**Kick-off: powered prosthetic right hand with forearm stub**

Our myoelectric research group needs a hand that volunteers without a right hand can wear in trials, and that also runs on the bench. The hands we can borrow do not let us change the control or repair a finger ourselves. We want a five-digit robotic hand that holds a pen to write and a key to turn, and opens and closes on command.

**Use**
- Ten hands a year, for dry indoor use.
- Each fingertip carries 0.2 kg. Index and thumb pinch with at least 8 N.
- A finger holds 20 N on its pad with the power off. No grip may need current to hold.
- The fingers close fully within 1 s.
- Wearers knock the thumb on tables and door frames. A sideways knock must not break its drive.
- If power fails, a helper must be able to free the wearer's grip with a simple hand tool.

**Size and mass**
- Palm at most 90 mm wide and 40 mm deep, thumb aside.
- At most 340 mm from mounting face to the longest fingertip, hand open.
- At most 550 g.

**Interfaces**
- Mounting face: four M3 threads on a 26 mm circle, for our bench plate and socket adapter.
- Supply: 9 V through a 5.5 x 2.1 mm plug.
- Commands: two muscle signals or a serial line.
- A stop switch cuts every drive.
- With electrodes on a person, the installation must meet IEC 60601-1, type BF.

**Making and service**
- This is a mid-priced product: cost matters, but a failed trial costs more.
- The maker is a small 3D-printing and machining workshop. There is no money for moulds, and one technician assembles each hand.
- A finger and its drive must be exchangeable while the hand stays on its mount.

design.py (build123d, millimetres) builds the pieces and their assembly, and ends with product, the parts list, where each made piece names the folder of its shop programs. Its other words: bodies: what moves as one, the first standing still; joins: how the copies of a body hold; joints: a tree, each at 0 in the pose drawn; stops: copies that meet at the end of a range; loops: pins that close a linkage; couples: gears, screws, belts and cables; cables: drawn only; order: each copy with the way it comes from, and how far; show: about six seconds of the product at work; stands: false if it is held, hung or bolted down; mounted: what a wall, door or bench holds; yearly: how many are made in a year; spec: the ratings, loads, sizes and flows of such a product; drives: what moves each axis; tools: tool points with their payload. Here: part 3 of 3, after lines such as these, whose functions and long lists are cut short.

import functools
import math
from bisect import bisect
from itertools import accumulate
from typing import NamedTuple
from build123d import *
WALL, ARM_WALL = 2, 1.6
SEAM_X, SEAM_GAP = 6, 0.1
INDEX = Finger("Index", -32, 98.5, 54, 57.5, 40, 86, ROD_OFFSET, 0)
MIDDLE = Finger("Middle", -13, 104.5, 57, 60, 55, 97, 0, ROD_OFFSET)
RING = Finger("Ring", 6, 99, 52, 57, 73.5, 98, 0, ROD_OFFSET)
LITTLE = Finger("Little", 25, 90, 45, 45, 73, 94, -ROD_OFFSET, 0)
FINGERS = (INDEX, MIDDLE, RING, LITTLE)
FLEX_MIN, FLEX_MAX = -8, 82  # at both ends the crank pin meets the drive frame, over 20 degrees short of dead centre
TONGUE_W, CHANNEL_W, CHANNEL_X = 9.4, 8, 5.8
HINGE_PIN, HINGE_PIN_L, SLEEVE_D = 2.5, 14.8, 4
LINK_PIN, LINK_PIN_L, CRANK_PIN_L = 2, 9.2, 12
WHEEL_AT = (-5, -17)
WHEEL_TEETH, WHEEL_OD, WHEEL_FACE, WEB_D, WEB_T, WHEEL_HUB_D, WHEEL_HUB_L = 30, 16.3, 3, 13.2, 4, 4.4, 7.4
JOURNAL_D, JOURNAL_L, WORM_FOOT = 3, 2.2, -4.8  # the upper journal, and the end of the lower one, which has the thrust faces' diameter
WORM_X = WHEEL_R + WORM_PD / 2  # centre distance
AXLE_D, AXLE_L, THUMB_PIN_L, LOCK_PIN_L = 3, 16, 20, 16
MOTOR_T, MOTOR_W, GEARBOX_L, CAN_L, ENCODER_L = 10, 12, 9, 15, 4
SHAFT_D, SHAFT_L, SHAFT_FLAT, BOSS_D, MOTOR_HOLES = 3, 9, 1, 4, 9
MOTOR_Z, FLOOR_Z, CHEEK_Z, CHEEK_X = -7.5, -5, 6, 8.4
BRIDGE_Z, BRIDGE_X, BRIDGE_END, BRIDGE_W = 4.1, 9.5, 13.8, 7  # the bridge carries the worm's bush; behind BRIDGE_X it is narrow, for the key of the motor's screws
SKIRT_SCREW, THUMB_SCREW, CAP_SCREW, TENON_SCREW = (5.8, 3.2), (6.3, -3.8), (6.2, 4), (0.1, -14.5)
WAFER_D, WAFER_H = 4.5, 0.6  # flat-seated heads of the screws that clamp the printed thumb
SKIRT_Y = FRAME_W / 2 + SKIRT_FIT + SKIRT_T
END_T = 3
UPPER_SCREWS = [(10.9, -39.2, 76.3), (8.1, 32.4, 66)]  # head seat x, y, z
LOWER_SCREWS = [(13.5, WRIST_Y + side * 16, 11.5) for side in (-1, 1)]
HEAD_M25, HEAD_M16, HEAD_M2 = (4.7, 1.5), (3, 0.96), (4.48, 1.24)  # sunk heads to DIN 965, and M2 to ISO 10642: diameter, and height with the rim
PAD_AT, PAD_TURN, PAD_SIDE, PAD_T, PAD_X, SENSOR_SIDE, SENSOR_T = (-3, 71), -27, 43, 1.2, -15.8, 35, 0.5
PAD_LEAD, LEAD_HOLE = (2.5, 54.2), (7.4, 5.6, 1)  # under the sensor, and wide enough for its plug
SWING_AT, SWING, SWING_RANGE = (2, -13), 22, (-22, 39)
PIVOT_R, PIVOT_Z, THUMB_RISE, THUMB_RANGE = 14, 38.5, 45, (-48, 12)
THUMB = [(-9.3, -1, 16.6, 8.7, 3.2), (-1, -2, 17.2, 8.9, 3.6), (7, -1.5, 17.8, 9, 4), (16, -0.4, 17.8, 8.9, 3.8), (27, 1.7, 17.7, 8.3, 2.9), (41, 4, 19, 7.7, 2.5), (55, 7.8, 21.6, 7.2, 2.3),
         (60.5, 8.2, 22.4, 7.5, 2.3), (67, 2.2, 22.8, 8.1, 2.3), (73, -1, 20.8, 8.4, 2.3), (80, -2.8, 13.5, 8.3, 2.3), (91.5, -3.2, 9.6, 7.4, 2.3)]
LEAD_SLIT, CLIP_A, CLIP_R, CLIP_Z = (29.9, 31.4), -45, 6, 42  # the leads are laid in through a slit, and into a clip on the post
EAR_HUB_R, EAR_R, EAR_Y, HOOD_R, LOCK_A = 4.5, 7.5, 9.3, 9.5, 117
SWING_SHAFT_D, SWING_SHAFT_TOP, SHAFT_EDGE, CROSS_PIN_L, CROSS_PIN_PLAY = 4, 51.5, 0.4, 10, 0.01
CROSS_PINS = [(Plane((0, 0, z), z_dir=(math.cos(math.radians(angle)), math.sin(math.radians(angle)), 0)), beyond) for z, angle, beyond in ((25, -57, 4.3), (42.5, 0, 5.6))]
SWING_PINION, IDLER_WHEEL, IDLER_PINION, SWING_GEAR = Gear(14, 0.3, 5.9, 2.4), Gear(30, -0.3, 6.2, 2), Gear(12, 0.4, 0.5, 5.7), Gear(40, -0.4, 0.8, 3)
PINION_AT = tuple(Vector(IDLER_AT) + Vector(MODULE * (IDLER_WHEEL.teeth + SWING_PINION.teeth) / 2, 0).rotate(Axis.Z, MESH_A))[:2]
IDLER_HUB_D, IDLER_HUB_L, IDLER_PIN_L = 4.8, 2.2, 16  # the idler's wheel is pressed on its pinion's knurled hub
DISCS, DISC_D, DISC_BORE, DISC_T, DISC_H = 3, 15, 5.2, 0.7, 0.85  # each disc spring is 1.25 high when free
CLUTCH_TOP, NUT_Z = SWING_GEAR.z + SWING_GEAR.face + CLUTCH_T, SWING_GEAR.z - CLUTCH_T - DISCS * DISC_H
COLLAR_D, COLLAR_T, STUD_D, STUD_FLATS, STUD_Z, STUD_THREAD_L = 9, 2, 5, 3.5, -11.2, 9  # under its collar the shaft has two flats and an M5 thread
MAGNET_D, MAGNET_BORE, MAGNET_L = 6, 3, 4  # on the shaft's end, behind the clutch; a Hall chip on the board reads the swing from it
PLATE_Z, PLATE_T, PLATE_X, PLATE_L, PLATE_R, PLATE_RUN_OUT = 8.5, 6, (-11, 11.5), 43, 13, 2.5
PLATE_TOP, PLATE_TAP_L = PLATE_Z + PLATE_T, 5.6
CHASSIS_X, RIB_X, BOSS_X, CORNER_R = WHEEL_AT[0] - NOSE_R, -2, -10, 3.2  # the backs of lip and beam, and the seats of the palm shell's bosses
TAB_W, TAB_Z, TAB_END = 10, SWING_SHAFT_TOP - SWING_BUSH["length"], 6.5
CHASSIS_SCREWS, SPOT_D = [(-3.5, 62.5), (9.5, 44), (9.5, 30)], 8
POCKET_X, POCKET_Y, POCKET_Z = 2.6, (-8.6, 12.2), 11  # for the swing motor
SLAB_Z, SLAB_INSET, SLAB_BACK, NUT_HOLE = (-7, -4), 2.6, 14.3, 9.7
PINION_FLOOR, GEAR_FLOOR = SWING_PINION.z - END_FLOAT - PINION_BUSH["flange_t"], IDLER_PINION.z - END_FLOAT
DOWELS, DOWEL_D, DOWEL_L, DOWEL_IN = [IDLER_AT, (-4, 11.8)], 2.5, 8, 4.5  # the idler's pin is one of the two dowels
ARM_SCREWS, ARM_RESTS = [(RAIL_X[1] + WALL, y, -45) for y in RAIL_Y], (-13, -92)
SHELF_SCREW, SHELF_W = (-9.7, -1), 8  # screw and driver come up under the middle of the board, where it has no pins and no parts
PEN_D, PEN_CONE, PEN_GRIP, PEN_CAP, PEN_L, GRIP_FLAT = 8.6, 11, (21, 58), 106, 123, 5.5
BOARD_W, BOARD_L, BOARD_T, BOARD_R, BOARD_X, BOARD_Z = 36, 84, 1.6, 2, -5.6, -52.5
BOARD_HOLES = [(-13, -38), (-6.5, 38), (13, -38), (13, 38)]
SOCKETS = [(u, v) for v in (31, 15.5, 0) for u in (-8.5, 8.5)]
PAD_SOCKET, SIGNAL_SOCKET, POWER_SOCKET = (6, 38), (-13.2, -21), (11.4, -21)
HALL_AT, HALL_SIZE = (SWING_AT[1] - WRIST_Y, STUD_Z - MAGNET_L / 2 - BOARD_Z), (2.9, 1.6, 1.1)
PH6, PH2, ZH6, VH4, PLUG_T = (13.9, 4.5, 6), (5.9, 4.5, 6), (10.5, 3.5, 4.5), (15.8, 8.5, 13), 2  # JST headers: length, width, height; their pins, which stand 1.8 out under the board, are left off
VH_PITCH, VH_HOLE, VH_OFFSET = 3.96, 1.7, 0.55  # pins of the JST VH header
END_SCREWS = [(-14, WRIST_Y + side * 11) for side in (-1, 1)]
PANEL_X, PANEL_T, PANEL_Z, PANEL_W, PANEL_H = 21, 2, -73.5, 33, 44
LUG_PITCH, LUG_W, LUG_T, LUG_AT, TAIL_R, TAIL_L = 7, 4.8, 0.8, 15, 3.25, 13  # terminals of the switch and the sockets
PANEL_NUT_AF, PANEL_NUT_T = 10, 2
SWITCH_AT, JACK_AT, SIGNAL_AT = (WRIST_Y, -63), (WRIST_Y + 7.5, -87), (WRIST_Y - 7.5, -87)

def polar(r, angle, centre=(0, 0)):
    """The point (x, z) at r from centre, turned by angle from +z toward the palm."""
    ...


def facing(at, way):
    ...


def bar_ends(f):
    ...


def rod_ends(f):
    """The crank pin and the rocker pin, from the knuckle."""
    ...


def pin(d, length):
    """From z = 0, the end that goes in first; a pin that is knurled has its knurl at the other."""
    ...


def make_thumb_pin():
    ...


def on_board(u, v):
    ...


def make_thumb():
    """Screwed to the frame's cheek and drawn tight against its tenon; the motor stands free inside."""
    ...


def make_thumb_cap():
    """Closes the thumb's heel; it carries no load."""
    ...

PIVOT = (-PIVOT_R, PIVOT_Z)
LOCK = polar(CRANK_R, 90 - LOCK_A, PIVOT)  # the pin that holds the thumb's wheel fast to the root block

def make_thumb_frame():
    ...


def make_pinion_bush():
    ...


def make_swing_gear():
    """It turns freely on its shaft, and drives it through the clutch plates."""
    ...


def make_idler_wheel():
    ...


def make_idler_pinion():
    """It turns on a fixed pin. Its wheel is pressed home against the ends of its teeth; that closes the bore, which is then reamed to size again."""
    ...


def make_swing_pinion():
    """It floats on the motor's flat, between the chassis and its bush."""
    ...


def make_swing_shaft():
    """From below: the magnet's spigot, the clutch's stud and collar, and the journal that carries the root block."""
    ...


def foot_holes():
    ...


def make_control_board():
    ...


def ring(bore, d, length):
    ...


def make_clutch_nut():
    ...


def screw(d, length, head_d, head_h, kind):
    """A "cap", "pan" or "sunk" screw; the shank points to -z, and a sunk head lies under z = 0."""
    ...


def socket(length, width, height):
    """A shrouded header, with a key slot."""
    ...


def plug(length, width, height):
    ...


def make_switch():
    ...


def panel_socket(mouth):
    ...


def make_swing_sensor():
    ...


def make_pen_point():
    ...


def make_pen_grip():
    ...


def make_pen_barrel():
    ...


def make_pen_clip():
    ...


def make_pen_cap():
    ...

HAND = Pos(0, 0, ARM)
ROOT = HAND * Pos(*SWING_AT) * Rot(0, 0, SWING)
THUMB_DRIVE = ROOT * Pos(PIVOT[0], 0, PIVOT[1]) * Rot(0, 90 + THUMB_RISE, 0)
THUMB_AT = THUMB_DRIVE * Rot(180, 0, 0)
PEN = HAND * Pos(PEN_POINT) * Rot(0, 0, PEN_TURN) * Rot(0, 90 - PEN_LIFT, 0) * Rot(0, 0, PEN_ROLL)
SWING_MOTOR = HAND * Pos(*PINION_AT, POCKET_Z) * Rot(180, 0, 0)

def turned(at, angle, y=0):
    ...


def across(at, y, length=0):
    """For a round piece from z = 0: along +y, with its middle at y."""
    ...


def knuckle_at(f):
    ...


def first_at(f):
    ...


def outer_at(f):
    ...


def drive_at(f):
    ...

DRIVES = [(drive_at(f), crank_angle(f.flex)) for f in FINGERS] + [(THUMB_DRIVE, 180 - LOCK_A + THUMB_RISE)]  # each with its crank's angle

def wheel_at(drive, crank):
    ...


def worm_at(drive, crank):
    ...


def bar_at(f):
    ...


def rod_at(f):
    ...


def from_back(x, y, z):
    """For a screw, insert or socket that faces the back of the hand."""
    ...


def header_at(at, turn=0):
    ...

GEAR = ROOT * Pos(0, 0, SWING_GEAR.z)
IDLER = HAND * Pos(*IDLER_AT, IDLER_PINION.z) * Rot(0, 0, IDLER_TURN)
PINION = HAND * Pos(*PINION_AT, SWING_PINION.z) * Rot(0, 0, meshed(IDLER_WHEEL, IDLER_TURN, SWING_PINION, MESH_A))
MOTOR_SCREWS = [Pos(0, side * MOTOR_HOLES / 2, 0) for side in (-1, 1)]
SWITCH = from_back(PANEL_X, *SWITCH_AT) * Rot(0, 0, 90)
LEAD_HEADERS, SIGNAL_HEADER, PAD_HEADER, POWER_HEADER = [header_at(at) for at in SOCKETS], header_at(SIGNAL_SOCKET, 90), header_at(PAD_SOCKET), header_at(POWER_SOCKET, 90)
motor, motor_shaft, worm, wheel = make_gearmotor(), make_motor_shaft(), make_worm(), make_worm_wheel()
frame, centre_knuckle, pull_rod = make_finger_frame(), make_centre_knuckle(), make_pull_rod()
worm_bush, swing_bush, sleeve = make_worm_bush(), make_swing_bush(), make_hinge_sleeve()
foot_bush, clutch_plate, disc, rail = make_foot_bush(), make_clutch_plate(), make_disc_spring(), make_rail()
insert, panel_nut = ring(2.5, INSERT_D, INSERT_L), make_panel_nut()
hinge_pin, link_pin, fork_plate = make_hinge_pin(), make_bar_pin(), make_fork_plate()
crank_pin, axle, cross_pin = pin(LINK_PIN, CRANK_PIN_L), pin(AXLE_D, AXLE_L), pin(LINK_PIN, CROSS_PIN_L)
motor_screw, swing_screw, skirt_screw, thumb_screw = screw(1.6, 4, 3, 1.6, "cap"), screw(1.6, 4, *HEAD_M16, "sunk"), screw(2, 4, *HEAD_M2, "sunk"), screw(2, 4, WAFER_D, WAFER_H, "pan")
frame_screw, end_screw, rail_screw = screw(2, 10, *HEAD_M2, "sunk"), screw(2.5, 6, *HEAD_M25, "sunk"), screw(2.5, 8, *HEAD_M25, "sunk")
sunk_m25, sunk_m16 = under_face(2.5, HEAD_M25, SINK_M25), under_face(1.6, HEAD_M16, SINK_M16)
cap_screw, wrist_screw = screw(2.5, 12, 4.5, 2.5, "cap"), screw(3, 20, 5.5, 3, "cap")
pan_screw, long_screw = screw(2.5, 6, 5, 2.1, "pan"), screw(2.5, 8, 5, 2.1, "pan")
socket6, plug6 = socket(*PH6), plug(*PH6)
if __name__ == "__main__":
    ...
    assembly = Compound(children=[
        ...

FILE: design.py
        THUMB_AT * make_thumb(),  # Thumb-1
        THUMB_AT * make_thumb_cap(),  # Thumb cap-1
        THUMB_DRIVE * make_thumb_frame(),  # Thumb frame-1
        *[drive_at(f) * frame for f in FINGERS],  # Finger frame
        *[drive * Pos(WORM_X, 0, MOTOR_Z) * motor for drive, _ in DRIVES],  # Gearmotor
        *[worm_at(*drive) * Pos(0, 0, MOTOR_Z) * motor_shaft for drive in DRIVES],  # Gearmotor shaft
        *[drive * Pos(WORM_X, 0, FLOOR_Z) * at * motor_screw for drive, _ in DRIVES for at in MOTOR_SCREWS],  # Motor screw
        *[drive * Pos(WORM_X, 0, 0) * foot_bush for drive, _ in DRIVES],  # Foot bush
        *[worm_at(*drive) * worm for drive in DRIVES],  # Worm
        *[drive * Pos(WORM_X, 0, BRIDGE_Z) * worm_bush for drive, _ in DRIVES],  # Worm bush
        *[wheel_at(*drive) * wheel for drive in DRIVES],  # Worm wheel
        *[drive_at(f) * across((0, 0), 0, AXLE_L) * axle for f in FINGERS],  # Wheel axle
        *[knuckle_at(f) * across(rod_ends(f)[0], f.shift, CRANK_PIN_L) * crank_pin for f in FINGERS],  # Crank pin
        *[rod_at(f) * pull_rod for f in FINGERS],  # Pull rod
        *[knuckle_at(f) * across(rod_ends(f)[1], 0, HINGE_PIN_L) * hinge_pin for f in FINGERS],  # Rocker pin
        *[at * across((0, 0), 0, HINGE_PIN_L) * hinge_pin for f in FINGERS for at in (first_at(f), outer_at(f))],  # Hinge pin
        *[at * across((0, 0), 0) * sleeve for f in FINGERS for at in (knuckle_at(f), outer_at(f))],  # Hinge sleeve
        *[knuckle_at(f) * across(at, 0, LINK_PIN_L) * link_pin for f in FINGERS for at in bar_ends(f)],  # Bar pin
        *[drive_at(f) * facing((SKIRT_SCREW[0], side * SKIRT_Y, SKIRT_SCREW[1]), (0, side, 0)) * skirt_screw for f in FINGERS for side in (-1, 1)],  # Side screw
        *[THUMB_DRIVE * facing((x, SKIRT_Y, z), (0, 1, 0)) * thumb_screw for x, z in (THUMB_SCREW, CAP_SCREW)],  # Wafer screw
        THUMB_DRIVE * facing((TENON_SCREW[0], 0, TENON_SCREW[1]), (-1, 0, 0)) * screw(2, 5, WAFER_D, WAFER_H, "pan"),  # Tenon screw-1
        *[HAND * facing((PLATE_X[0], y, z), (-1, 0, 0)) * frame_screw for y, z in foot_holes()],  # Frame screw
        ROOT * facing((PIVOT[0], EAR_Y, PIVOT[1]), (0, -1, 0)) * make_thumb_pin(),  # Thumb pin-1
        ROOT * across(LOCK, 0, LOCK_PIN_L) * pin(LINK_PIN, LOCK_PIN_L),  # Lock pin-1
        *[ROOT * plane.offset(-beyond).location * cross_pin for plane, beyond in CROSS_PINS],  # Cross pin
        ROOT * make_swing_shaft(),  # Swing shaft-1
        HAND * Pos(*SWING_AT, PLATE_TOP) * Rot(180, 0, 0) * swing_bush,  # Swing bush-1
        HAND * Pos(*SWING_AT, TAB_Z) * swing_bush,  # Swing bush-2
        GEAR * make_swing_gear(),  # Swing gear-1
        *[GEAR * at * clutch_plate for at in (Pos(0, 0, SWING_GEAR.face) * Rot(180, 0, 0), Pos(0, 0, 0))],  # Clutch plate
        *[ROOT * Pos(0, 0, NUT_Z + (k + k % 2) * DISC_H) * Rot(180 * k, 0, 0) * disc for k in range(DISCS)],  # Disc spring
        ROOT * Pos(0, 0, NUT_Z) * Rot(180, 0, 0) * make_clutch_nut(),  # Clutch nut-1
        ROOT * Pos(0, 0, STUD_Z) * ring(MAGNET_BORE, MAGNET_D, MAGNET_L),  # Swing magnet-1
        IDLER * make_idler_pinion(),  # Idler pinion-1
        IDLER * Pos(0, 0, IDLER_WHEEL.z - IDLER_PINION.z) * make_idler_wheel(),  # Idler wheel-1
        PINION * make_swing_pinion(),  # Swing pinion-1
        HAND * Pos(*PINION_AT, PINION_FLOOR) * Rot(180, 0, 0) * make_pinion_bush(),  # Pinion bush-1
        SWING_MOTOR * motor,  # Swing gearmotor-1
        PINION * Pos(0, 0, POCKET_Z - SWING_PINION.z) * Rot(180, 0, 0) * motor_shaft,  # Swing gearmotor shaft-1
        *[SWING_MOTOR * Pos(0, 0, POCKET_Z - PLATE_Z - sunk_m16) * at * swing_screw for at in MOTOR_SCREWS],  # Swing motor screw
        *[from_back(RIB_X, *at) * cap_screw for at in CHASSIS_SCREWS],  # Chassis screw
        *[from_back(BOSS_X, *at) * insert for at in CHASSIS_SCREWS],  # Insert
        *[from_back(SEAM_X, y, z) * insert for _, y, z in UPPER_SCREWS],  # Insert
        *[from_back(BOARD_X, *on_board(*at)) * insert for at in BOARD_HOLES],  # Insert
        *[Pos(*at, END_T) * Rot(180, 0, 0) * insert for at in END_SCREWS],  # Insert
        from_back(*UPPER_SCREWS[0]) * long_screw,  # Long shell screw-1
        *[from_back(*at) * pan_screw for at in UPPER_SCREWS[1:] + LOWER_SCREWS + ARM_SCREWS],  # Shell screw
        HAND * Pos(*SHELF_SCREW, SLAB_Z[0] - WALL) * Rot(180, 0, 0) * pan_screw,  # Shell screw-6
        *[Pos(*at, sunk_m25) * Rot(180, 0, 0) * end_screw for at in END_SCREWS],  # End screw
        from_back(BOARD_X, *on_board(0, 0)) * make_control_board(),  # Control board-1
        *[from_back(BOARD_X + BOARD_T, *on_board(*at)) * pan_screw for at in BOARD_HOLES],  # Board screw
        header_at(HALL_AT) * make_swing_sensor(),  # Swing sensor-1
        *[at * socket6 for at in LEAD_HEADERS],  # Lead header
        *[at * plug6 for at in LEAD_HEADERS],  # Lead plug
        SIGNAL_HEADER * socket(*ZH6),  # Signal header-1
        SIGNAL_HEADER * plug(*ZH6),  # Signal plug-1
        PAD_HEADER * socket(*PH2),  # Pad header-1
        PAD_HEADER * plug(*PH2),  # Pad plug-1
        POWER_HEADER * socket(*VH4),  # Power header-1
        POWER_HEADER * plug(*VH4),  # Power plug-1
        SWITCH * make_switch(),  # Stop switch-1
        from_back(PANEL_X, *JACK_AT) * panel_socket(5.7),  # Supply socket-1
        from_back(PANEL_X, *SIGNAL_AT) * panel_socket(6.5),  # Signal socket-1
        *[from_back(PANEL_X - PANEL_T - PANEL_NUT_T, *at) * panel_nut for at in (JACK_AT, SIGNAL_AT)],  # Panel nut
        PEN * make_pen_point(),  # Pen point-1
        PEN * make_pen_grip(),  # Pen grip-1
        PEN * make_pen_barrel(),  # Pen barrel-1
        PEN * make_pen_cap(),  # Pen cap-1
        PEN * make_pen_clip(),  # Pen clip-1
    ])


# ---- The product


def spot(place, *at):
    return [round(v, 3) for v in (place * Pos(*at)).position]


def way(place, *along):
    return [round(b - a, 4) for a, b in zip(place.position, (place * Pos(*along)).position)]


def copies(name, *numbers):
    return [f"{name}-{n}" for n in numbers]


def made(name, material, finish):
    return {name: {"folder": name.lower().replace(" ", "_"), "material": material, "finish": finish}}


def put(names, direction=None, travel=30):
    names = [names] if isinstance(names, str) else names
    return {"put": names, "from": list(direction), "travel": travel} if direction else {"put": names}


def group(name, *steps):
    return {"group": name, "steps": list(steps)}


def hinge(name, on, moves, at, axis, limits=None):
    return {"name": name, "type": "hinge", "on": on, "moves": moves, "at": at, "axis": list(axis), **({"range": list(limits)} if limits else {})}


def tapped(d, pitch, start, end, male=False):
    return {"male": male, "d": d, "pitch": pitch, "from": list(start), "to": list(end)}


BACK, FRONT, FAR_SIDE, NEAR_SIDE, ABOVE, BELOW = (1, 0, 0), (-1, 0, 0), (0, 1, 0), (0, -1, 0), (0, 0, 1), (0, 0, -1)
KNUCKLES = ["Index knuckle-1", "Centre knuckle-1", "Centre knuckle-2", "Little knuckle-1"]
# A 50:1 motor gives 0.031 N m continuously, and 0.1 N m at its driver's limit. The worm passes a third of the power, the pins nine tenths; crank and rocker gear down by 1.21 in mid range.
# So a knuckle has 0.33 N m continuously and 1.07 N m at most, which is 10 N at the index's tip in a pinch. Toward the ends of the range the crank gears down by up to 1.84;
# the controller reads each motor's current and lowers it there.
# The swing's two stages pass nine tenths, so its 0.3 and 0.67 N m ask 0.047 and 0.105 N m of a gearbox that bears 0.1 continuously and 0.25 for moments; the clutch slips before 0.23.
MOTOR = "N20 gear motor 9 V 50:1, 770 rpm, stall 0.125 N m at 1.6 A, with Hall encoder"
SWING_MOTOR_NAME = "N20 gear motor 9 V 210:1, 183 rpm, 0.1 N m continuously and 0.25 N m at most, with Hall encoder"
MOTOR_THREADS = [tapped(1.6, 0.35, (0, side * MOTOR_HOLES / 2, 0), (0, side * MOTOR_HOLES / 2, -3)) for side in (-1, 1)]
PRINTED = ["Palm shell", "Back shell", "Forearm front", "Forearm back", "Thumb", "Thumb cap", "Thumb root", "Lead grommet", *(f"{f.name} {link}" for f in FINGERS for link in ("first segment", "outer segment"))]
PEN_PARTS = {"Pen point": ("#1c3f9e plastic", 0.3), "Pen grip": ("#191a55 plastic", 3), "Pen barrel": ("#9a7f4e paint", 2), "Pen cap": ("#1c3f9e plastic", 1), "Pen clip": ("beech", 0.4)}

pieces = {
    **{name: entry for name in PRINTED for entry in made(name, "ABS", "white plastic").values()},
    **{name: entry for f in FINGERS for name, entry in made(f"{f.name} bar", "acetal (POM)", "white plastic").items()},
    **{name: entry for place in ("Hinge", "Bar", "Thumb") for name, entry in made(f"{place} pin", "stainless steel 420", "stainless steel").items()},
    "Rocker pin": made("Hinge pin", "stainless steel 420", "stainless steel")["Hinge pin"],
    **{name: entry for place in ("Index", "Centre", "Little") for name, entry in made(f"{place} knuckle", "aluminium 6061-T6", "white paint").items()},
    **made("Fork plate", "stainless spring steel 301", "stainless steel"),
    **made("Pad frame", "ABS", "black plastic"),
    **made("Chassis", "aluminium 6061-T6", "black anodised aluminium"),
    **made("Rail", "aluminium 6061-T6", "aluminium"),
    **made("End plate", "aluminium 6061-T6", "aluminium"),
    **made("Wrist plate", "aluminium 6061-T6", "black anodised aluminium"),
    **made("Finger frame", "aluminium 6061-T6", "aluminium"),
    **made("Thumb frame", "aluminium 6061-T6", "aluminium"),
    **made("Worm", "case-hardening steel 16MnCr5", "steel"),
    **{name: entry for part in ("Worm wheel", "Worm bush", "Foot bush", "Swing bush", "Pinion bush", "Hinge sleeve", "Clutch plate") for name, entry in made(part, "phosphor bronze", "bronze").items()},
    **made("Pull rod", "stainless spring steel 301", "stainless steel"),
    "Swing shaft": {**made("Swing shaft", "alloy steel 42CrMo4", "blackened steel")["Swing shaft"],
                    "threads": [tapped(STUD_D, 0.8, (0, 0, STUD_Z), (0, 0, STUD_Z + STUD_THREAD_L), True)]},
    **{name: entry for part in ("Swing gear", "Swing pinion", "Idler wheel", "Idler pinion") for name, entry in made(part, "alloy steel 42CrMo4", "blackened steel").items()},
    **made("Control board", "FR4", "green"),
    "Gearmotor": {"bought": MOTOR, "finish": "steel", "grams": 11, "threads": MOTOR_THREADS},
    "Gearmotor shaft": {"bought": MOTOR, "finish": "steel", "grams": 0.7},
    "Swing gearmotor": {"bought": SWING_MOTOR_NAME, "finish": "steel", "grams": 12, "threads": MOTOR_THREADS},
    "Swing gearmotor shaft": {"bought": SWING_MOTOR_NAME, "finish": "steel", "grams": 0.7},
    "Motor screw": {"bought": "ISO4762 M1.6x4"},
    "Swing motor screw": {"bought": "countersunk screw DIN 965 M1.6x4", "finish": "steel", "material": "steel", "threads": [tapped(1.6, 0.35, (0, 0, -HEAD_M16[1]), (0, 0, -4), True)]},
    "End screw": {"bought": "countersunk screw DIN 965 M2.5x6", "finish": "steel", "material": "steel", "threads": [tapped(2.5, 0.45, (0, 0, -HEAD_M25[1]), (0, 0, -6), True)]},
    "Rail screw": {"bought": "countersunk screw DIN 965 M2.5x8", "finish": "steel", "material": "steel", "threads": [tapped(2.5, 0.45, (0, 0, -HEAD_M25[1]), (0, 0, -8), True)]},
    "Disc spring": {"bought": "disc spring 15 x 5.2 x 0.7, 1.25 high when free, 780 N at 0.85", "finish": "blackened steel", "material": "spring steel"},
    "Clutch nut": {"bought": "ISO7040 M5"},
    "Swing magnet": {"bought": "NdFeB ring magnet 6 x 3 x 4, magnetised across its diameter", "finish": "nickel", "grams": 0.6},
    "Swing sensor": {"bought": "TLV493D three-axis Hall sensor, TSOP-6, 3.3 V", "finish": "black plastic", "grams": 0.02},
    # No liquid thread locker is used anywhere, because it cracks ABS: screws in metal threads come with a nylon patch. The three wafer heads are tightened to 0.05 N m, which is 11 MPa on their seats.
    # Gears, worms, clutch and pivots get a synthetic PTFE grease that is safe for ABS and acetal.
    "Side screw": {"bought": "ISO10642 M2x4"},
    **{name: {"bought": f"wafer-head screw M2x{length}, head {WAFER_D} x {WAFER_H}, with nylon patch", "finish": "steel", "material": "steel", "threads": [tapped(2, 0.4, (0, 0, 0), (0, 0, -length), True)]}
       for name, length in (("Wafer screw", 4), ("Tenon screw", 5))},

    "Frame screw": {"bought": "ISO10642 M2x10"},
    "Chassis screw": {"bought": "ISO4762 M2.5x12"},
    "Wrist screw": {"bought": "ISO4762 M3x20"},
    "Shell screw": {"bought": "ISO7045 M2.5x6"},
    "Long shell screw": {"bought": "ISO7045 M2.5x8"},
    "Board screw": {"bought": "ISO7045 M2.5x6"},
    "Insert": {"bought": "INSERT M2.5x4"},
    **{name: {"bought": f"hardened dowel pin ISO 8734 {d} x {length}", "finish": "steel", "material": "bearing steel 100Cr6"}
       for name, d, length in (("Crank pin", LINK_PIN, CRANK_PIN_L), ("Wheel axle", AXLE_D, AXLE_L), ("Lock pin", LINK_PIN, LOCK_PIN_L), ("Cross pin", LINK_PIN, CROSS_PIN_L),
                               ("Wrist dowel", DOWEL_D, DOWEL_L), ("Idler pin", DOWEL_D, IDLER_PIN_L))},
    "Pad sensor": {"bought": "self-adhesive force-sensing resistor 35 x 35", "finish": "#8a7d6e plastic", "material": "PET", "grams": 1},
    "Lead header": {"bought": "JST B6B-PH-K header, 2 A", "finish": "white plastic", "material": "PA6", "grams": 0.4},
    "Lead plug": {"bought": "JST PHR-6 keyed plug, 2 A", "finish": "white plastic", "material": "PA6", "grams": 0.3},
    "Signal header": {"bought": "JST B6B-ZR header, 1 A", "finish": "white plastic", "material": "PA6", "grams": 0.2},
    "Signal plug": {"bought": "JST ZHR-6 keyed plug, 1 A", "finish": "white plastic", "material": "PA6", "grams": 0.1},
    "Pad header": {"bought": "JST B2B-PH-K header, 2 A", "finish": "white plastic", "material": "PA6", "grams": 0.2},
    "Pad plug": {"bought": "JST PHR-2 keyed plug, 2 A", "finish": "white plastic", "material": "PA6", "grams": 0.1},
    "Power header": {"bought": "JST B4P-VH header, 10 A", "finish": "white plastic", "material": "PA6", "grams": 1.2},
    "Power plug": {"bought": "JST VHR-4N keyed plug, 10 A", "finish": "white plastic", "material": "PA6", "grams": 1.2},
    "Stop switch": {"bought": "SWITCH rocker", "finish": "red plastic"},
    "Supply socket": {"bought": "DC panel socket 5.5 x 2.1, 12 V 7 A", "finish": "black plastic", "grams": 3, "threads": [tapped(8, 1, (0, 0, 0), (0, 0, -8), True)]},
    "Signal socket": {"bought": "M8 panel socket, 6 pins", "finish": "nickel", "grams": 4, "threads": [tapped(8, 1, (0, 0, 0), (0, 0, -8), True)]},
    "Panel nut": {"bought": "panel nut M8x1, 10 across flats and 2 thick, as sold with the sockets", "finish": "nickel", "material": "brass C360", "threads": [tapped(8, 1, (0, 0, 0), (0, 0, PANEL_NUT_T))]},
    **{name: {"bought": "ballpoint pen with a three-sided grip", "prop": True, "finish": finish, "grams": grams} for name, (finish, grams) in PEN_PARTS.items()},
}


def motor_steps(k, frame, place):
    """The upper bush goes into the frame of drive k from behind and the worm from the front; the foot bush and the motor come up from below."""
    lowered = way(place, 0, 0, -JOURNAL_L - 0.1)
    return [put(frame), *({"put": [name], "path": [lowered, way(place, out, 0, 0)]} for name, out in ((f"Worm bush-{k}", 12), (f"Worm-{k}", -25))), put(f"Foot bush-{k}", way(place, *BELOW)),
            put([f"Gearmotor-{k}", f"Gearmotor shaft-{k}"], way(place, *BELOW)),
            *({"put": [f"Motor screw-{n}"], "path": [way(place, 0, 0, 1.52), way(place, 0, side * 8, 0)]} for n, side in ((2 * k - 1, -1), (2 * k, 1)))]


bodies, joins, joints, stops, loops, couples, drives, tools, finger_steps = {"palm": ["Palm shell-1"]}, [], [], [], [], [], [], [], []
for k, (f, knuckle) in enumerate(zip(FINGERS, KNUCKLES), 1):
    n, a, b, at = f.name.lower(), 2 * k - 1, 2 * k, knuckle_at(f)
    first, outer, bar = (f"{f.name} {link}-1" for link in ("first segment", "outer segment", "bar"))
    (base, curl), (crank, rocker) = ([spot(at, x, y, z) for x, z in ends] for ends, y in ((bar_ends(f), 0), (rod_ends(f), f.rod_y)))
    rod_side = FAR_SIDE if f.rod_y > f.shift else NEAR_SIDE
    bodies |= {f"{n} first": [first, f"Hinge pin-{a}", f"Hinge pin-{b}", f"Rocker pin-{k}", *copies("Fork plate", a, b)], f"{n} outer": [outer, f"Hinge sleeve-{b}", f"Bar pin-{b}"], f"{n} bar": [bar],
               f"{n} rod": [f"Pull rod-{k}"], f"{n} wheel": [f"Worm wheel-{k}", f"Crank pin-{k}"], f"{n} worm": [f"Worm-{k}", f"Gearmotor shaft-{k}"]}
    joins += [[inner, host, "press"] for inner, host in ((f"Hinge pin-{a}", first), (f"Hinge pin-{b}", first), (f"Rocker pin-{k}", first), (f"Hinge sleeve-{a}", knuckle), (f"Hinge sleeve-{b}", outer),
              (f"Bar pin-{a}", knuckle), (f"Bar pin-{b}", outer), (f"Crank pin-{k}", f"Worm wheel-{k}"), (f"Wheel axle-{k}", f"Finger frame-{k}"), (f"Worm bush-{k}", f"Finger frame-{k}"))]
    joins += [[name, first, "glue"] for name in copies("Fork plate", a, b)]  # bedded in epoxy, which cures with two waxed pins through the holes
    joints += [hinge(f"{n} knuckle", "palm", f"{n} first", spot(at, 0, 0, 0), NEAR_SIDE, (FLEX_MIN - f.flex, FLEX_MAX - f.flex)),
               hinge(f"{n} middle joint", f"{n} first", f"{n} outer", spot(outer_at(f), 0, 0, 0), NEAR_SIDE),
               hinge(f"{n} bar", "palm", f"{n} bar", base, NEAR_SIDE),
               hinge(f"{n} rod", f"{n} first", f"{n} rod", rocker, NEAR_SIDE),
               hinge(f"{n} wheel", "palm", f"{n} wheel", spot(drive_at(f), 0, 0, 0), NEAR_SIDE),
               hinge(f"{n} worm", "palm", f"{n} worm", spot(drive_at(f), WORM_X, 0, 0), ABOVE)]
    stops += [{"joint": f"{n} knuckle", "at": end - f.flex, "between": [f"Crank pin-{k}", f"Finger frame-{k}"]} for end in (FLEX_MIN, FLEX_MAX)]
    loops += [{"between": [f"{n} bar", f"{n} outer"], "at": curl, "axis": FAR_SIDE}, {"between": [f"{n} rod", f"{n} wheel"], "at": crank, "axis": FAR_SIDE}]
    couples += [{"follows": f"{n} worm", "drive": f"{n} wheel", "ratio": -WHEEL_TEETH, "between": [f"Worm-{k}", f"Worm wheel-{k}"]}]
    drives += [{"joint": f"{n} knuckle", "by": [f"Gearmotor-{k}", f"Gearmotor shaft-{k}"], "rated": 0.33, "peak": 1.07, "speed": 115}]
    tools += [{"on": outer, "at": spot(outer_at(f), -5, 0, f.outer - 6), "payload_kg": 0.2}]
    finger_steps += [
        group(f"{n} crank", put(f"Worm wheel-{k}"), put(f"Crank pin-{k}", rod_side), put(f"Pull rod-{k}", rod_side)),
        group(f"{n} lug", put(knuckle), put(f"Hinge sleeve-{a}", FAR_SIDE)),
        group(f"{n} channel", put(first), *({"put": [f"Fork plate-{m}"], "path": [[0, side * TONGUE_W / 2, 0], way(first_at(f), -20, 0, 0)]} for m, side in ((a, 1), (b, -1)))),
        group(f"{n} finger", put(outer), put(f"Hinge sleeve-{b}", FAR_SIDE), put(bar, way(bar_at(f), -0.5, -0.87, 0)), put(f"Bar pin-{b}", FAR_SIDE),
              {"put": [f"@{n} channel"], "path": [way(first_at(f), 2.4, 0, 0), way(first_at(f), 0, 0, -15), way(first_at(f), 30, 0, 0)]}, put(f"Hinge pin-{b}", FAR_SIDE)),
        group(f"{n} module", *motor_steps(k, f"Finger frame-{k}", drive_at(f)), put(f"@{n} crank", FRONT), put(f"@{n} lug", ABOVE, 40), put(f"Wheel axle-{k}", FAR_SIDE),
              put(f"Side screw-{a}", NEAR_SIDE), put(f"Side screw-{b}", FAR_SIDE), put(f"@{n} finger", way(turned((0, 0), 35), *ABOVE), 40),
              put([f"Hinge pin-{a}", f"Bar pin-{a}", f"Rocker pin-{k}"], FAR_SIDE))]

ON_STUD = ["Clutch plate-1", "Swing gear-1", "Clutch plate-2", *copies("Disc spring", 3, 2, 1), "Clutch nut-1", "Swing magnet-1"]
bodies |= {"thumb root": ["Thumb root-1", "Worm wheel-5", "Lock pin-1", "Thumb pin-1", *copies("Cross pin", 1, 2), "Swing shaft-1", *ON_STUD],
           "thumb": ["Thumb-1", "Thumb cap-1", "Thumb frame-1", "Gearmotor-5", "Foot bush-5", "Worm bush-5", *copies("Motor screw", 9, 10), *copies("Wafer screw", 1, 2), "Tenon screw-1"],
           "thumb worm": ["Worm-5", "Gearmotor shaft-5"], "swing idler": ["Idler pinion-1", "Idler wheel-1"], "swing pinion": ["Swing pinion-1", "Swing gearmotor shaft-1"],
           "pen": [f"{name}-1" for name in PEN_PARTS]}
# Swung far out, the thumb must be lowered to pass under the edge of the palm shell; the controller keeps it so by the Hall sensor, whose reading stays true when the clutch slips.
joints += [hinge("thumb swing", "palm", "thumb root", spot(ROOT, *CROSS_PINS[0][0].origin), ABOVE, SWING_RANGE),
           hinge("thumb flexion", "thumb root", "thumb", spot(THUMB_DRIVE, 0, 0, 0), way(ROOT, *FAR_SIDE), THUMB_RANGE),
           hinge("thumb worm", "thumb", "thumb worm", spot(THUMB_DRIVE, WORM_X, 0, 0), way(THUMB_DRIVE, *ABOVE)),
           hinge("swing idler", "palm", "swing idler", spot(IDLER, 0, 0, IDLER_PINION.face / 2), ABOVE),
           hinge("swing pinion", "palm", "swing pinion", spot(PINION, 0, 0, 0), ABOVE),
           {"name": "pen", "type": "slide", "on": "palm", "moves": "pen", "at": spot(PEN, 0, 0, PEN_GRIP[0]), "axis": way(PEN, *ABOVE), "range": [0, 130], "loose": True}]
# Homing, at a quarter of the current: the fingers open to their stops, and the thumb is lowered to its stop, which it can at any swing. The swing needs none; its sensor is calibrated once between its two stops.
stops += [{"joint": "thumb flexion", "at": THUMB_RANGE[0], "between": ["Thumb frame-1", "Thumb root-1"]},
          *({"joint": "thumb swing", "at": end, "between": ["Thumb root-1", "Chassis-1"]} for end in SWING_RANGE)]
couples += [{"follows": "thumb worm", "drive": "thumb flexion", "ratio": -WHEEL_TEETH, "between": ["Worm-5", "Worm wheel-5"]},
            {"follows": "swing idler", "drive": "thumb swing", "ratio": -SWING_GEAR.teeth / IDLER_PINION.teeth, "between": ["Idler pinion-1", "Swing gear-1"]},
            {"follows": "swing pinion", "drive": "swing idler", "ratio": -IDLER_WHEEL.teeth / SWING_PINION.teeth, "between": ["Swing pinion-1", "Idler wheel-1"]}]
drives += [{"joint": "thumb flexion", "by": ["Gearmotor-5", "Gearmotor shaft-5"], "rated": 0.28, "peak": 0.87, "speed": 150},
           {"joint": "thumb swing", "by": ["Swing gearmotor-1", "Swing gearmotor shaft-1"], "rated": 0.3, "peak": 0.67, "speed": 150}]
tools += [{"on": "Thumb-1", "at": spot(THUMB_AT, 0, 0, THUMB[-1][0] - 5), "payload_kg": 0.2}]
INSERT_HOSTS = ["Palm shell-1"] * 5 + ["Forearm front-1"] * 6
HEADER_NAMES = [*((f"Lead header-{k}", f"Lead plug-{k}") for k in range(1, 7)), *((f"{name} header-1", f"{name} plug-1") for name in ("Signal", "Pad", "Power"))]
joins += [[name, "Thumb root-1", "press"] for name in ("Lock pin-1", "Thumb pin-1", *copies("Cross pin", 1, 2))]
joins += [["Lock pin-1", "Worm wheel-5", "press"], ["Worm bush-5", "Thumb frame-1", "press"], *([name, "Chassis-1", "press"] for name in (*copies("Swing bush", 1, 2), "Idler pin-1", "Wrist dowel-1")),
          ["Pinion bush-1", "Wrist plate-1", "press"], ["Idler pinion-1", "Idler wheel-1", "press"], ["Swing magnet-1", "Swing shaft-1", "glue"], ["Swing sensor-1", "Control board-1", "solder"],
          ["Lead grommet-1", "Wrist plate-1", "glue"], ["Pad frame-1", "Palm shell-1", "glue"], ["Pad sensor-1", "Pad frame-1", "glue"], ["Stop switch-1", "Forearm back-1", "snap"]]
joins += [[f"Insert-{k}", host, "press"] for k, host in enumerate(INSERT_HOSTS, 1)]  # the knurled inserts are melted in
joins += [join for header, plug_name in HEADER_NAMES for join in ([header, "Control board-1", "solder"], [plug_name, header, "press"])]  # the plugs hold by their friction locks

# For service the hand stays on its mount. The back shell and the forearm's back come off by their own screws, and the palm shell, after three more, passes over the thumb when that is
# swung out and lowered. A finger with its drive is then held by two screws and one plug. All leads are laid in from the side, with their plugs on.
order = [
    *finger_steps,
    group("palm shell", put("Palm shell-1"), put(copies("Insert", 1, 2, 3, 4, 5), BACK)),
    group("root", put("Thumb root-1"), put("Worm wheel-5", way(ROOT, -0.2, 0, -1)), put("Lock pin-1", way(ROOT, *FAR_SIDE))),
    group("swing shaft", put("Swing shaft-1"), *(put(name, BELOW) for name in ON_STUD)),  # greased; the nut goes one and a half turns past the springs' first touch, and the gear then slips at about 1.15 N m
    group("idler", put("Idler pinion-1"), put("Idler wheel-1", ABOVE)),  # the bore is sized last, after pressing
    group("thumb", *motor_steps(5, "Thumb frame-1", THUMB_DRIVE), put("Thumb-1", way(THUMB_DRIVE, *BELOW), 45), put("Tenon screw-1", way(THUMB_DRIVE, *FRONT)),
          put("Thumb cap-1", way(THUMB_DRIVE, *ABOVE)), put(copies("Wafer screw", 1, 2), way(ROOT, *FAR_SIDE))),
    group("wrist", put("Wrist plate-1"), put("Pinion bush-1", ABOVE), put("Lead grommet-1", BELOW), put(copies("Rail", 1, 2), BELOW), put(copies("Rail screw", 1, 2, 3, 4), ABOVE)),
    group("board", put("Control board-1"), put(["Swing sensor-1", *(header for header, _ in HEADER_NAMES)], BACK)),
    group("forearm front", put("Forearm front-1"), put(copies("Insert", 6, 7, 8, 9), BACK), put(copies("Insert", 10, 11), BELOW), put("@board", BACK), put(copies("Board screw", 1, 2, 3, 4), BACK)),
    group("forearm back", put("Forearm back-1"), put(["Stop switch-1", "Supply socket-1", "Signal socket-1"], BACK), put(copies("Panel nut", 1, 2), FRONT)),
    put("Chassis-1"), *({"put": [name], "path": [[0, 0, z], [20, 0, 0]]} for name, z in (("Swing bush-1", 4), ("Swing bush-2", -4))), put(["Idler pin-1", "Wrist dowel-1"], BELOW),
    put(["Swing gearmotor-1", "Swing gearmotor shaft-1"], ABOVE, 70), put(copies("Swing motor screw", 1, 2), BELOW),
    *(step for k, f in enumerate(FINGERS, 1) for step in (put(f"@{f.name.lower()} module", ABOVE, 70), put(copies("Frame screw", 2 * k - 1, 2 * k), FRONT, 12))),
    {"put": ["@palm shell"], "path": [[-20.5, 0, 0], [0, 0, -130]]}, put(copies("Chassis screw", 1, 2, 3), BACK),
    *({"put": [name], "path": [[-3, 0, 0], [0, 0, -130]]} for name in ("Pad frame-1", "Pad sensor-1")),
    {"put": ["@root"], "path": [[0, 0.6, 0], [50, 0, 0]]}, put("Swing pinion-1", BELOW), put("@idler", BELOW), put("@swing shaft", BELOW, 70),
    *(put(f"Cross pin-{k}", way(ROOT, *plane.z_dir)) for k, (plane, _) in enumerate(CROSS_PINS, 1)),
    {"put": ["@thumb"], "path": [way(THUMB_DRIVE, 1.5, 0, 0), way(ROOT, -40, 0, 0)]}, put("Thumb pin-1", way(ROOT, *NEAR_SIDE)),
    put("@wrist", BELOW), put(copies("Wrist screw", 1, 2), BELOW), put("@forearm front", FRONT, 40), put("Shell screw-6", BELOW, 100),
    put("End plate-1", BELOW), put([*copies("Rail screw", 5, 6, 7, 8), *copies("End screw", 1, 2)], BELOW),
    put([plug_name for _, plug_name in HEADER_NAMES], BACK),  # the panel's leads are long enough for the forearm's back to lie beside the arm meanwhile
    put("Back shell-1", BACK), put(["Long shell screw-1", *copies("Shell screw", 1, 2, 3)], BACK), put("@forearm back", BACK, 40), put(copies("Shell screw", 4, 5), BACK),
    put(bodies["pen"], way(PEN, *ABOVE), 130),
]


def on(body, place, *points):
    return [(body, Vector(spot(place, *at))) for at in points]


def in_palm(*points):
    return on("palm", HAND, *points)


def lead(d, colour, leaves, arrives, route):
    """A cable that runs smoothly through the points of its route."""
    points = [at for _, at in route]
    ways = [Vector(leaves), *((b - a).normalized() * (c - b).length + (c - b).normalized() * (b - a).length for a, b, c in zip(points, points[1:], points[2:])), Vector(arrives)]
    return {"d": d, "finish": f"{colour} plastic", "through": [[body, [round(v, 2) for v in at], [round(v, 3) for v in along.normalized()]] for (body, at), along in zip(route, ways)]}


def encoder(f, x, y, z):
    """A point from the middle of a finger motor's tail."""
    return WHEEL_AT[0] + WORM_X + x, f.y + f.shift + y, f.z + WHEEL_AT[1] + MOTOR_Z - GEARBOX_L - CAN_L - ENCODER_L + z


def plug_top(at, header=PH6, u=0, v=0):
    return BOARD_X + BOARD_T + header[2] + PLUG_T, *on_board(at[0] + u, at[1] + v)


def in_clip(rise):
    return *polar(CLIP_R, CLIP_A - 90), CLIP_Z + rise


def power_pin(number):
    return plug_top(POWER_SOCKET, VH4, -VH_OFFSET, (number - 2.5) * VH_PITCH)


def tail(at, dz=0):
    """A terminal at the back of a panel socket."""
    return PANEL_X - TAIL_L, at[0], at[1] + dz


def switch_lug(side):
    return PANEL_X - LUG_AT, SWITCH_AT[0], SWITCH_AT[1] + side * (LUG_PITCH + LUG_T) / 2


# Rails: 9 V, 7 A from an isolated medical supply (IEC 60601-1, type BF) or a battery, by the supply socket (7 A) and J9 (10 A a pin) to a 3 A time-lag fuse, a transistor against a reversed supply, and a suppressor.
#   From there 3.3 V, 0.1 A by a hold-up diode and the regulator to the controller, encoders and sensors; and 9 V by J9 and the stop switch (6 A) to the three drivers.
# Six motors at their rated torque draw 2.6 A. All stalled at once they draw 5.2 A, which the fuse bears for the 0.3 s after which the controller switches them off.
# The stop switch cuts all six motors; the controller stays on, keeps its counts, and starts nothing by itself when the switch closes again.
# The worms then hold the fingers and the thumb's flexion; its swing has only the friction of its gearhead, and no brake yet. Without power the thumb is pushed aside against its clutch, and a finger is wound open with a 1.5 ball-end key through the groove behind its knuckle.
# Each motor has one bridge of a DRV8848, limited to 1.28 A (the swing motor to 0.45 A), an analogue input for its current, and two inputs for its encoder; one lead of six cores serves both:
#   thumb flexion J1 and little J2 on U2, middle J3 and thumb swing J4 on U3, index J5 and ring J6 on U4. The thumb's lead is split into a red motor pair and a black encoder lead,
#   which a clip holds close to the swing shaft; from there they hang in a slack bow.
# The palm sensor reaches an analogue input by J8, and the swing's Hall sensor U6 lies on I2C. The panel's leads are 70 long, and the four at J9 are AWG 20.
# The signal socket brings two muscle signals and a serial line to J7, where each line has a suppressor and a resistor or fuse. A computer is joined only by an isolated serial adapter, so that the wearer is never earthed.
cables = [
    lead(1.2, "red", way(THUMB_AT, *BELOW), FRONT, on("thumb", THUMB_AT, (6.1, 4.8, 32.5), (5.8, 5.2, 25.2), (7.1, 6.6, 16.1), (7, 6.8, 0.9))
         + on("thumb root", ROOT, (-13.8, -7.7, 28.8), (-9.9, -10.5, 28.9), (-7.4, -12.4, 32.5), (-5.8, -12.2, 38.6), (-3.2, -11, 41.3), (2.1, -6.4, 42.1), in_clip(0.8))
         + in_palm((14.7, -2.7, 28), (15, 5.2, 18.7), (12.3, 8.2, 9.8), (9.8, 8.4, 1.5), (9.1, 8.8, -8.2), (10.4, 4.8, -12.6), (11.9, -0.8, -16.9), (8.7, -6.7, -20.7), plug_top(SOCKETS[0], u=2))),
    lead(1, "black", way(THUMB_AT, *BELOW), FRONT, on("thumb", THUMB_AT, (7.8, 5.6, 32.5), (6.8, 5.8, 25.7), (8.4, 6.3, 17.4), (8.4, 7, 5.3), (8.6, 6.6, 2.1))
         + on("thumb root", ROOT, (-14.8, -9.2, 29.6), (-12.3, -11.8, 32.1), (-10.8, -12, 40), (-6, -12, 44.4), (1.9, -5.8, 43.3), in_clip(2))
         + in_palm((15.2, 0, 28.6), (14.1, 6.3, 19.2), (12.2, 9.3, 11.6), (10.9, 9.2, -0.2), (10.2, 9, -6.7), (11.1, 3.8, -12), (13.5, -4.4, -17.3), (9, -10.9, -20.9), plug_top(SOCKETS[0], u=-2))),
    lead(2, "black", BELOW, FRONT, in_palm(encoder(LITTLE, 0, 0, 0), (5.7, 21.7, 32.3), (9.8, 11.1, 14.4), (9.8, 11.8, 0.6), (11, 11, -3.6), (12.6, 8.8, -15.1), (10.4, 7.9, -18.8), plug_top(SOCKETS[1]))),
    lead(2, "black", (1, 0, -1), FRONT, in_palm(encoder(MIDDLE, MOTOR_T / 2, 0, 1.5), (14.7, -8.8, 44.9), (14.9, -2.5, 41.4), (13.9, 6.4, 37), (6.7, 8.7, 18.6), (5.2, 9.3, -1.7),
                                                (5.3, 9.4, -8.3), (6, 6.6, -15.4), (10.1, 1.3, -21.8), (13.1, -4.9, -29.6), (10.5, -8.4, -34.5), plug_top(SOCKETS[2]))),
    lead(2, "black", (0, 1, -1), FRONT, on("palm", SWING_MOTOR, (0, -MOTOR_W / 2, 1.5 - GEARBOX_L - CAN_L - ENCODER_L))
         + in_palm((8.1, 11.1, 30.6), (7.2, 11, 12.8), (8.8, 11, -4.1), (12.2, 11.4, -12.6), (16, 10.3, -23.5), (12, 7.8, -34.3), plug_top(SOCKETS[3]))),
    lead(2, "black", (0.5, 0.6, -0.3), FRONT, in_palm(encoder(INDEX, MOTOR_T / 2, 0, 2), (14, -21.4, 45.2), (14.9, -10.1, 42.2), (14.9, 2.1, 35.8), (13.2, 6.7, 29.2), (10.1, 8.9, 19.5), (8.2, 8.9, 10.8),
                                                      (7.4, 8.8, -1.1), (7.2, 8.8, -7), (8.3, 7.1, -15.6), (12.5, 2.1, -25.5), (17.5, -4.5, -37.7), (11, -9.5, -50.9), plug_top(SOCKETS[4]))),
    lead(2, "black", (0, 0.3, -1), FRONT, in_palm(encoder(RING, 0, 4, 0), (5.4, 11, 33.4), (4.6, 11, 17.4), (6.6, 11.2, -5.3), (8.8, 10.1, -15.3), (14.1, 10.8, -31.2), (15, 9.8, -42.2), (11, 7.9, -49.9), plug_top(SOCKETS[5]))),
    lead(1.2, "grey", (1, 0.5, 0), FRONT, in_palm((PAD_X - PAD_T, PAD_LEAD[0] - 2, PAD_LEAD[1]), (-13, 6, 52.4), (-11.9, 13.3, 46.8), (-6.4, 16.4, 37.4), (3.1, 15.8, 29), (10, 12.8, 22.2),
                                                  (12.8, 10.8, 16.9), (13.7, 9, 10), (12.7, 8.6, 3.1), (11.6, 8.8, -3.6), (10.4, 7.5, -11.8), (7.3, 5.2, -14.1), plug_top(PAD_SOCKET, PH2))),
    lead(1.8, "red", (-1, -0.3, 0), (-1, 0.3, 0), in_palm(tail(JACK_AT, -1.7), (0.5, -0.2, -89.7), (1.3, -9.7, -90.7), (3.4, -12.9, -90.2), (10.7, -17.1, -85.2), (15.4, -14.6, -79.8), (17.7, -2.9, -76.5), (16.3, 5.2, -78), power_pin(1))),
    lead(1.8, "black", (-1, -0.2, 0.2), (-1, 0.3, 0), in_palm(tail(JACK_AT, 1.7), (1.5, 4, -80.5), (-0.1, 0.9, -73.5), (2, -4.6, -67.1), (6.9, -11.2, -65.6), (12.2, -13.3, -68.6), (16.4, -10.2, -72.8), (17.5, -0.8, -74.7), (15.6, 5.7, -75.3), power_pin(2))),
    lead(1.8, "red", (1, 0.5, 0), ABOVE, in_palm(power_pin(3), (15.3, 13.5, -73.5), (15.8, 17.3, -78.5), (7.8, 11.9, -91.6), (3.1, 3, -92.7), (2.6, -3.3, -85.9), (3.1, -4, -83.1), switch_lug(-1))),
    lead(1.8, "red", (1, 0, 0.3), BELOW, in_palm(power_pin(4), (13.6, 9.4, -66.2), (15.6, 8.3, -47.7), (14.6, 4.8, -38.2), (12.4, 2.9, -36), (3.7, -1.3, -37.7), (1.9, -1.7, -40.1), switch_lug(1))),
    lead(2, "grey", (-1, 0, 0.3), FRONT, in_palm(tail(SIGNAL_AT), (2.1, -8.3, -82.2), (0, -6.6, -71.8), (0.4, -6.2, -67.2), (6.2, -7.5, -57.6), (12.3, -10.3, -56.7), (16.9, -13.7, -62), (15.2, -15.1, -68.9), (12.6, -15.1, -71.3), plug_top(SIGNAL_SOCKET, ZH6))),
]


def knuckles(*flexes):
    return {f"{f.name.lower()} knuckle": flex - f.flex for f, flex in zip(FINGERS, flexes)}


product = {
    "name": "Prosthetic robotic hand",
    "yearly": 10,
    "pieces": pieces,
    "bodies": bodies,
    "joins": joins,
    "joints": joints,
    "stops": stops,
    "loops": loops,
    "couples": couples,
    "drives": drives,
    "tools": tools,
    "cables": cables,
    "order": order,
    "show": [{"move": {"pen": 130}, "seconds": 0.5},
             {"move": {**knuckles(-8, -8, -8, -8), "thumb flexion": -40}, "seconds": 1},
             {"move": {"thumb swing": 39}, "seconds": 0.6},
             {"move": knuckles(80, 80, 80, 80), "seconds": 1},
             {"move": {**knuckles(-8, -8, 10, 10), "thumb swing": -6}, "seconds": 1},
             {"move": {**knuckles(41, -8, 12, 12), "thumb flexion": 0}, "seconds": 0.9},
             {"move": {**knuckles(*(f.flex for f in FINGERS)), "thumb swing": 0}, "seconds": 0.9},
             {"move": {"pen": 0}, "seconds": 0.5}],
    "stands": False,
    "mounted": ["End plate-1"],
    "spec": {"grams": 490, "volts": 9,
             "loads": [{"joint": "index knuckle", "newton_metres": 1.07}, {"joint": "thumb flexion", "newton_metres": 0.87},
                       {"on": "Middle outer segment-1", "newtons": 20, "way": way(outer_at(MIDDLE), *BACK), "at": tools[1]["at"]}]},  # a push on the fingertip's pad, which the locked worm holds
}
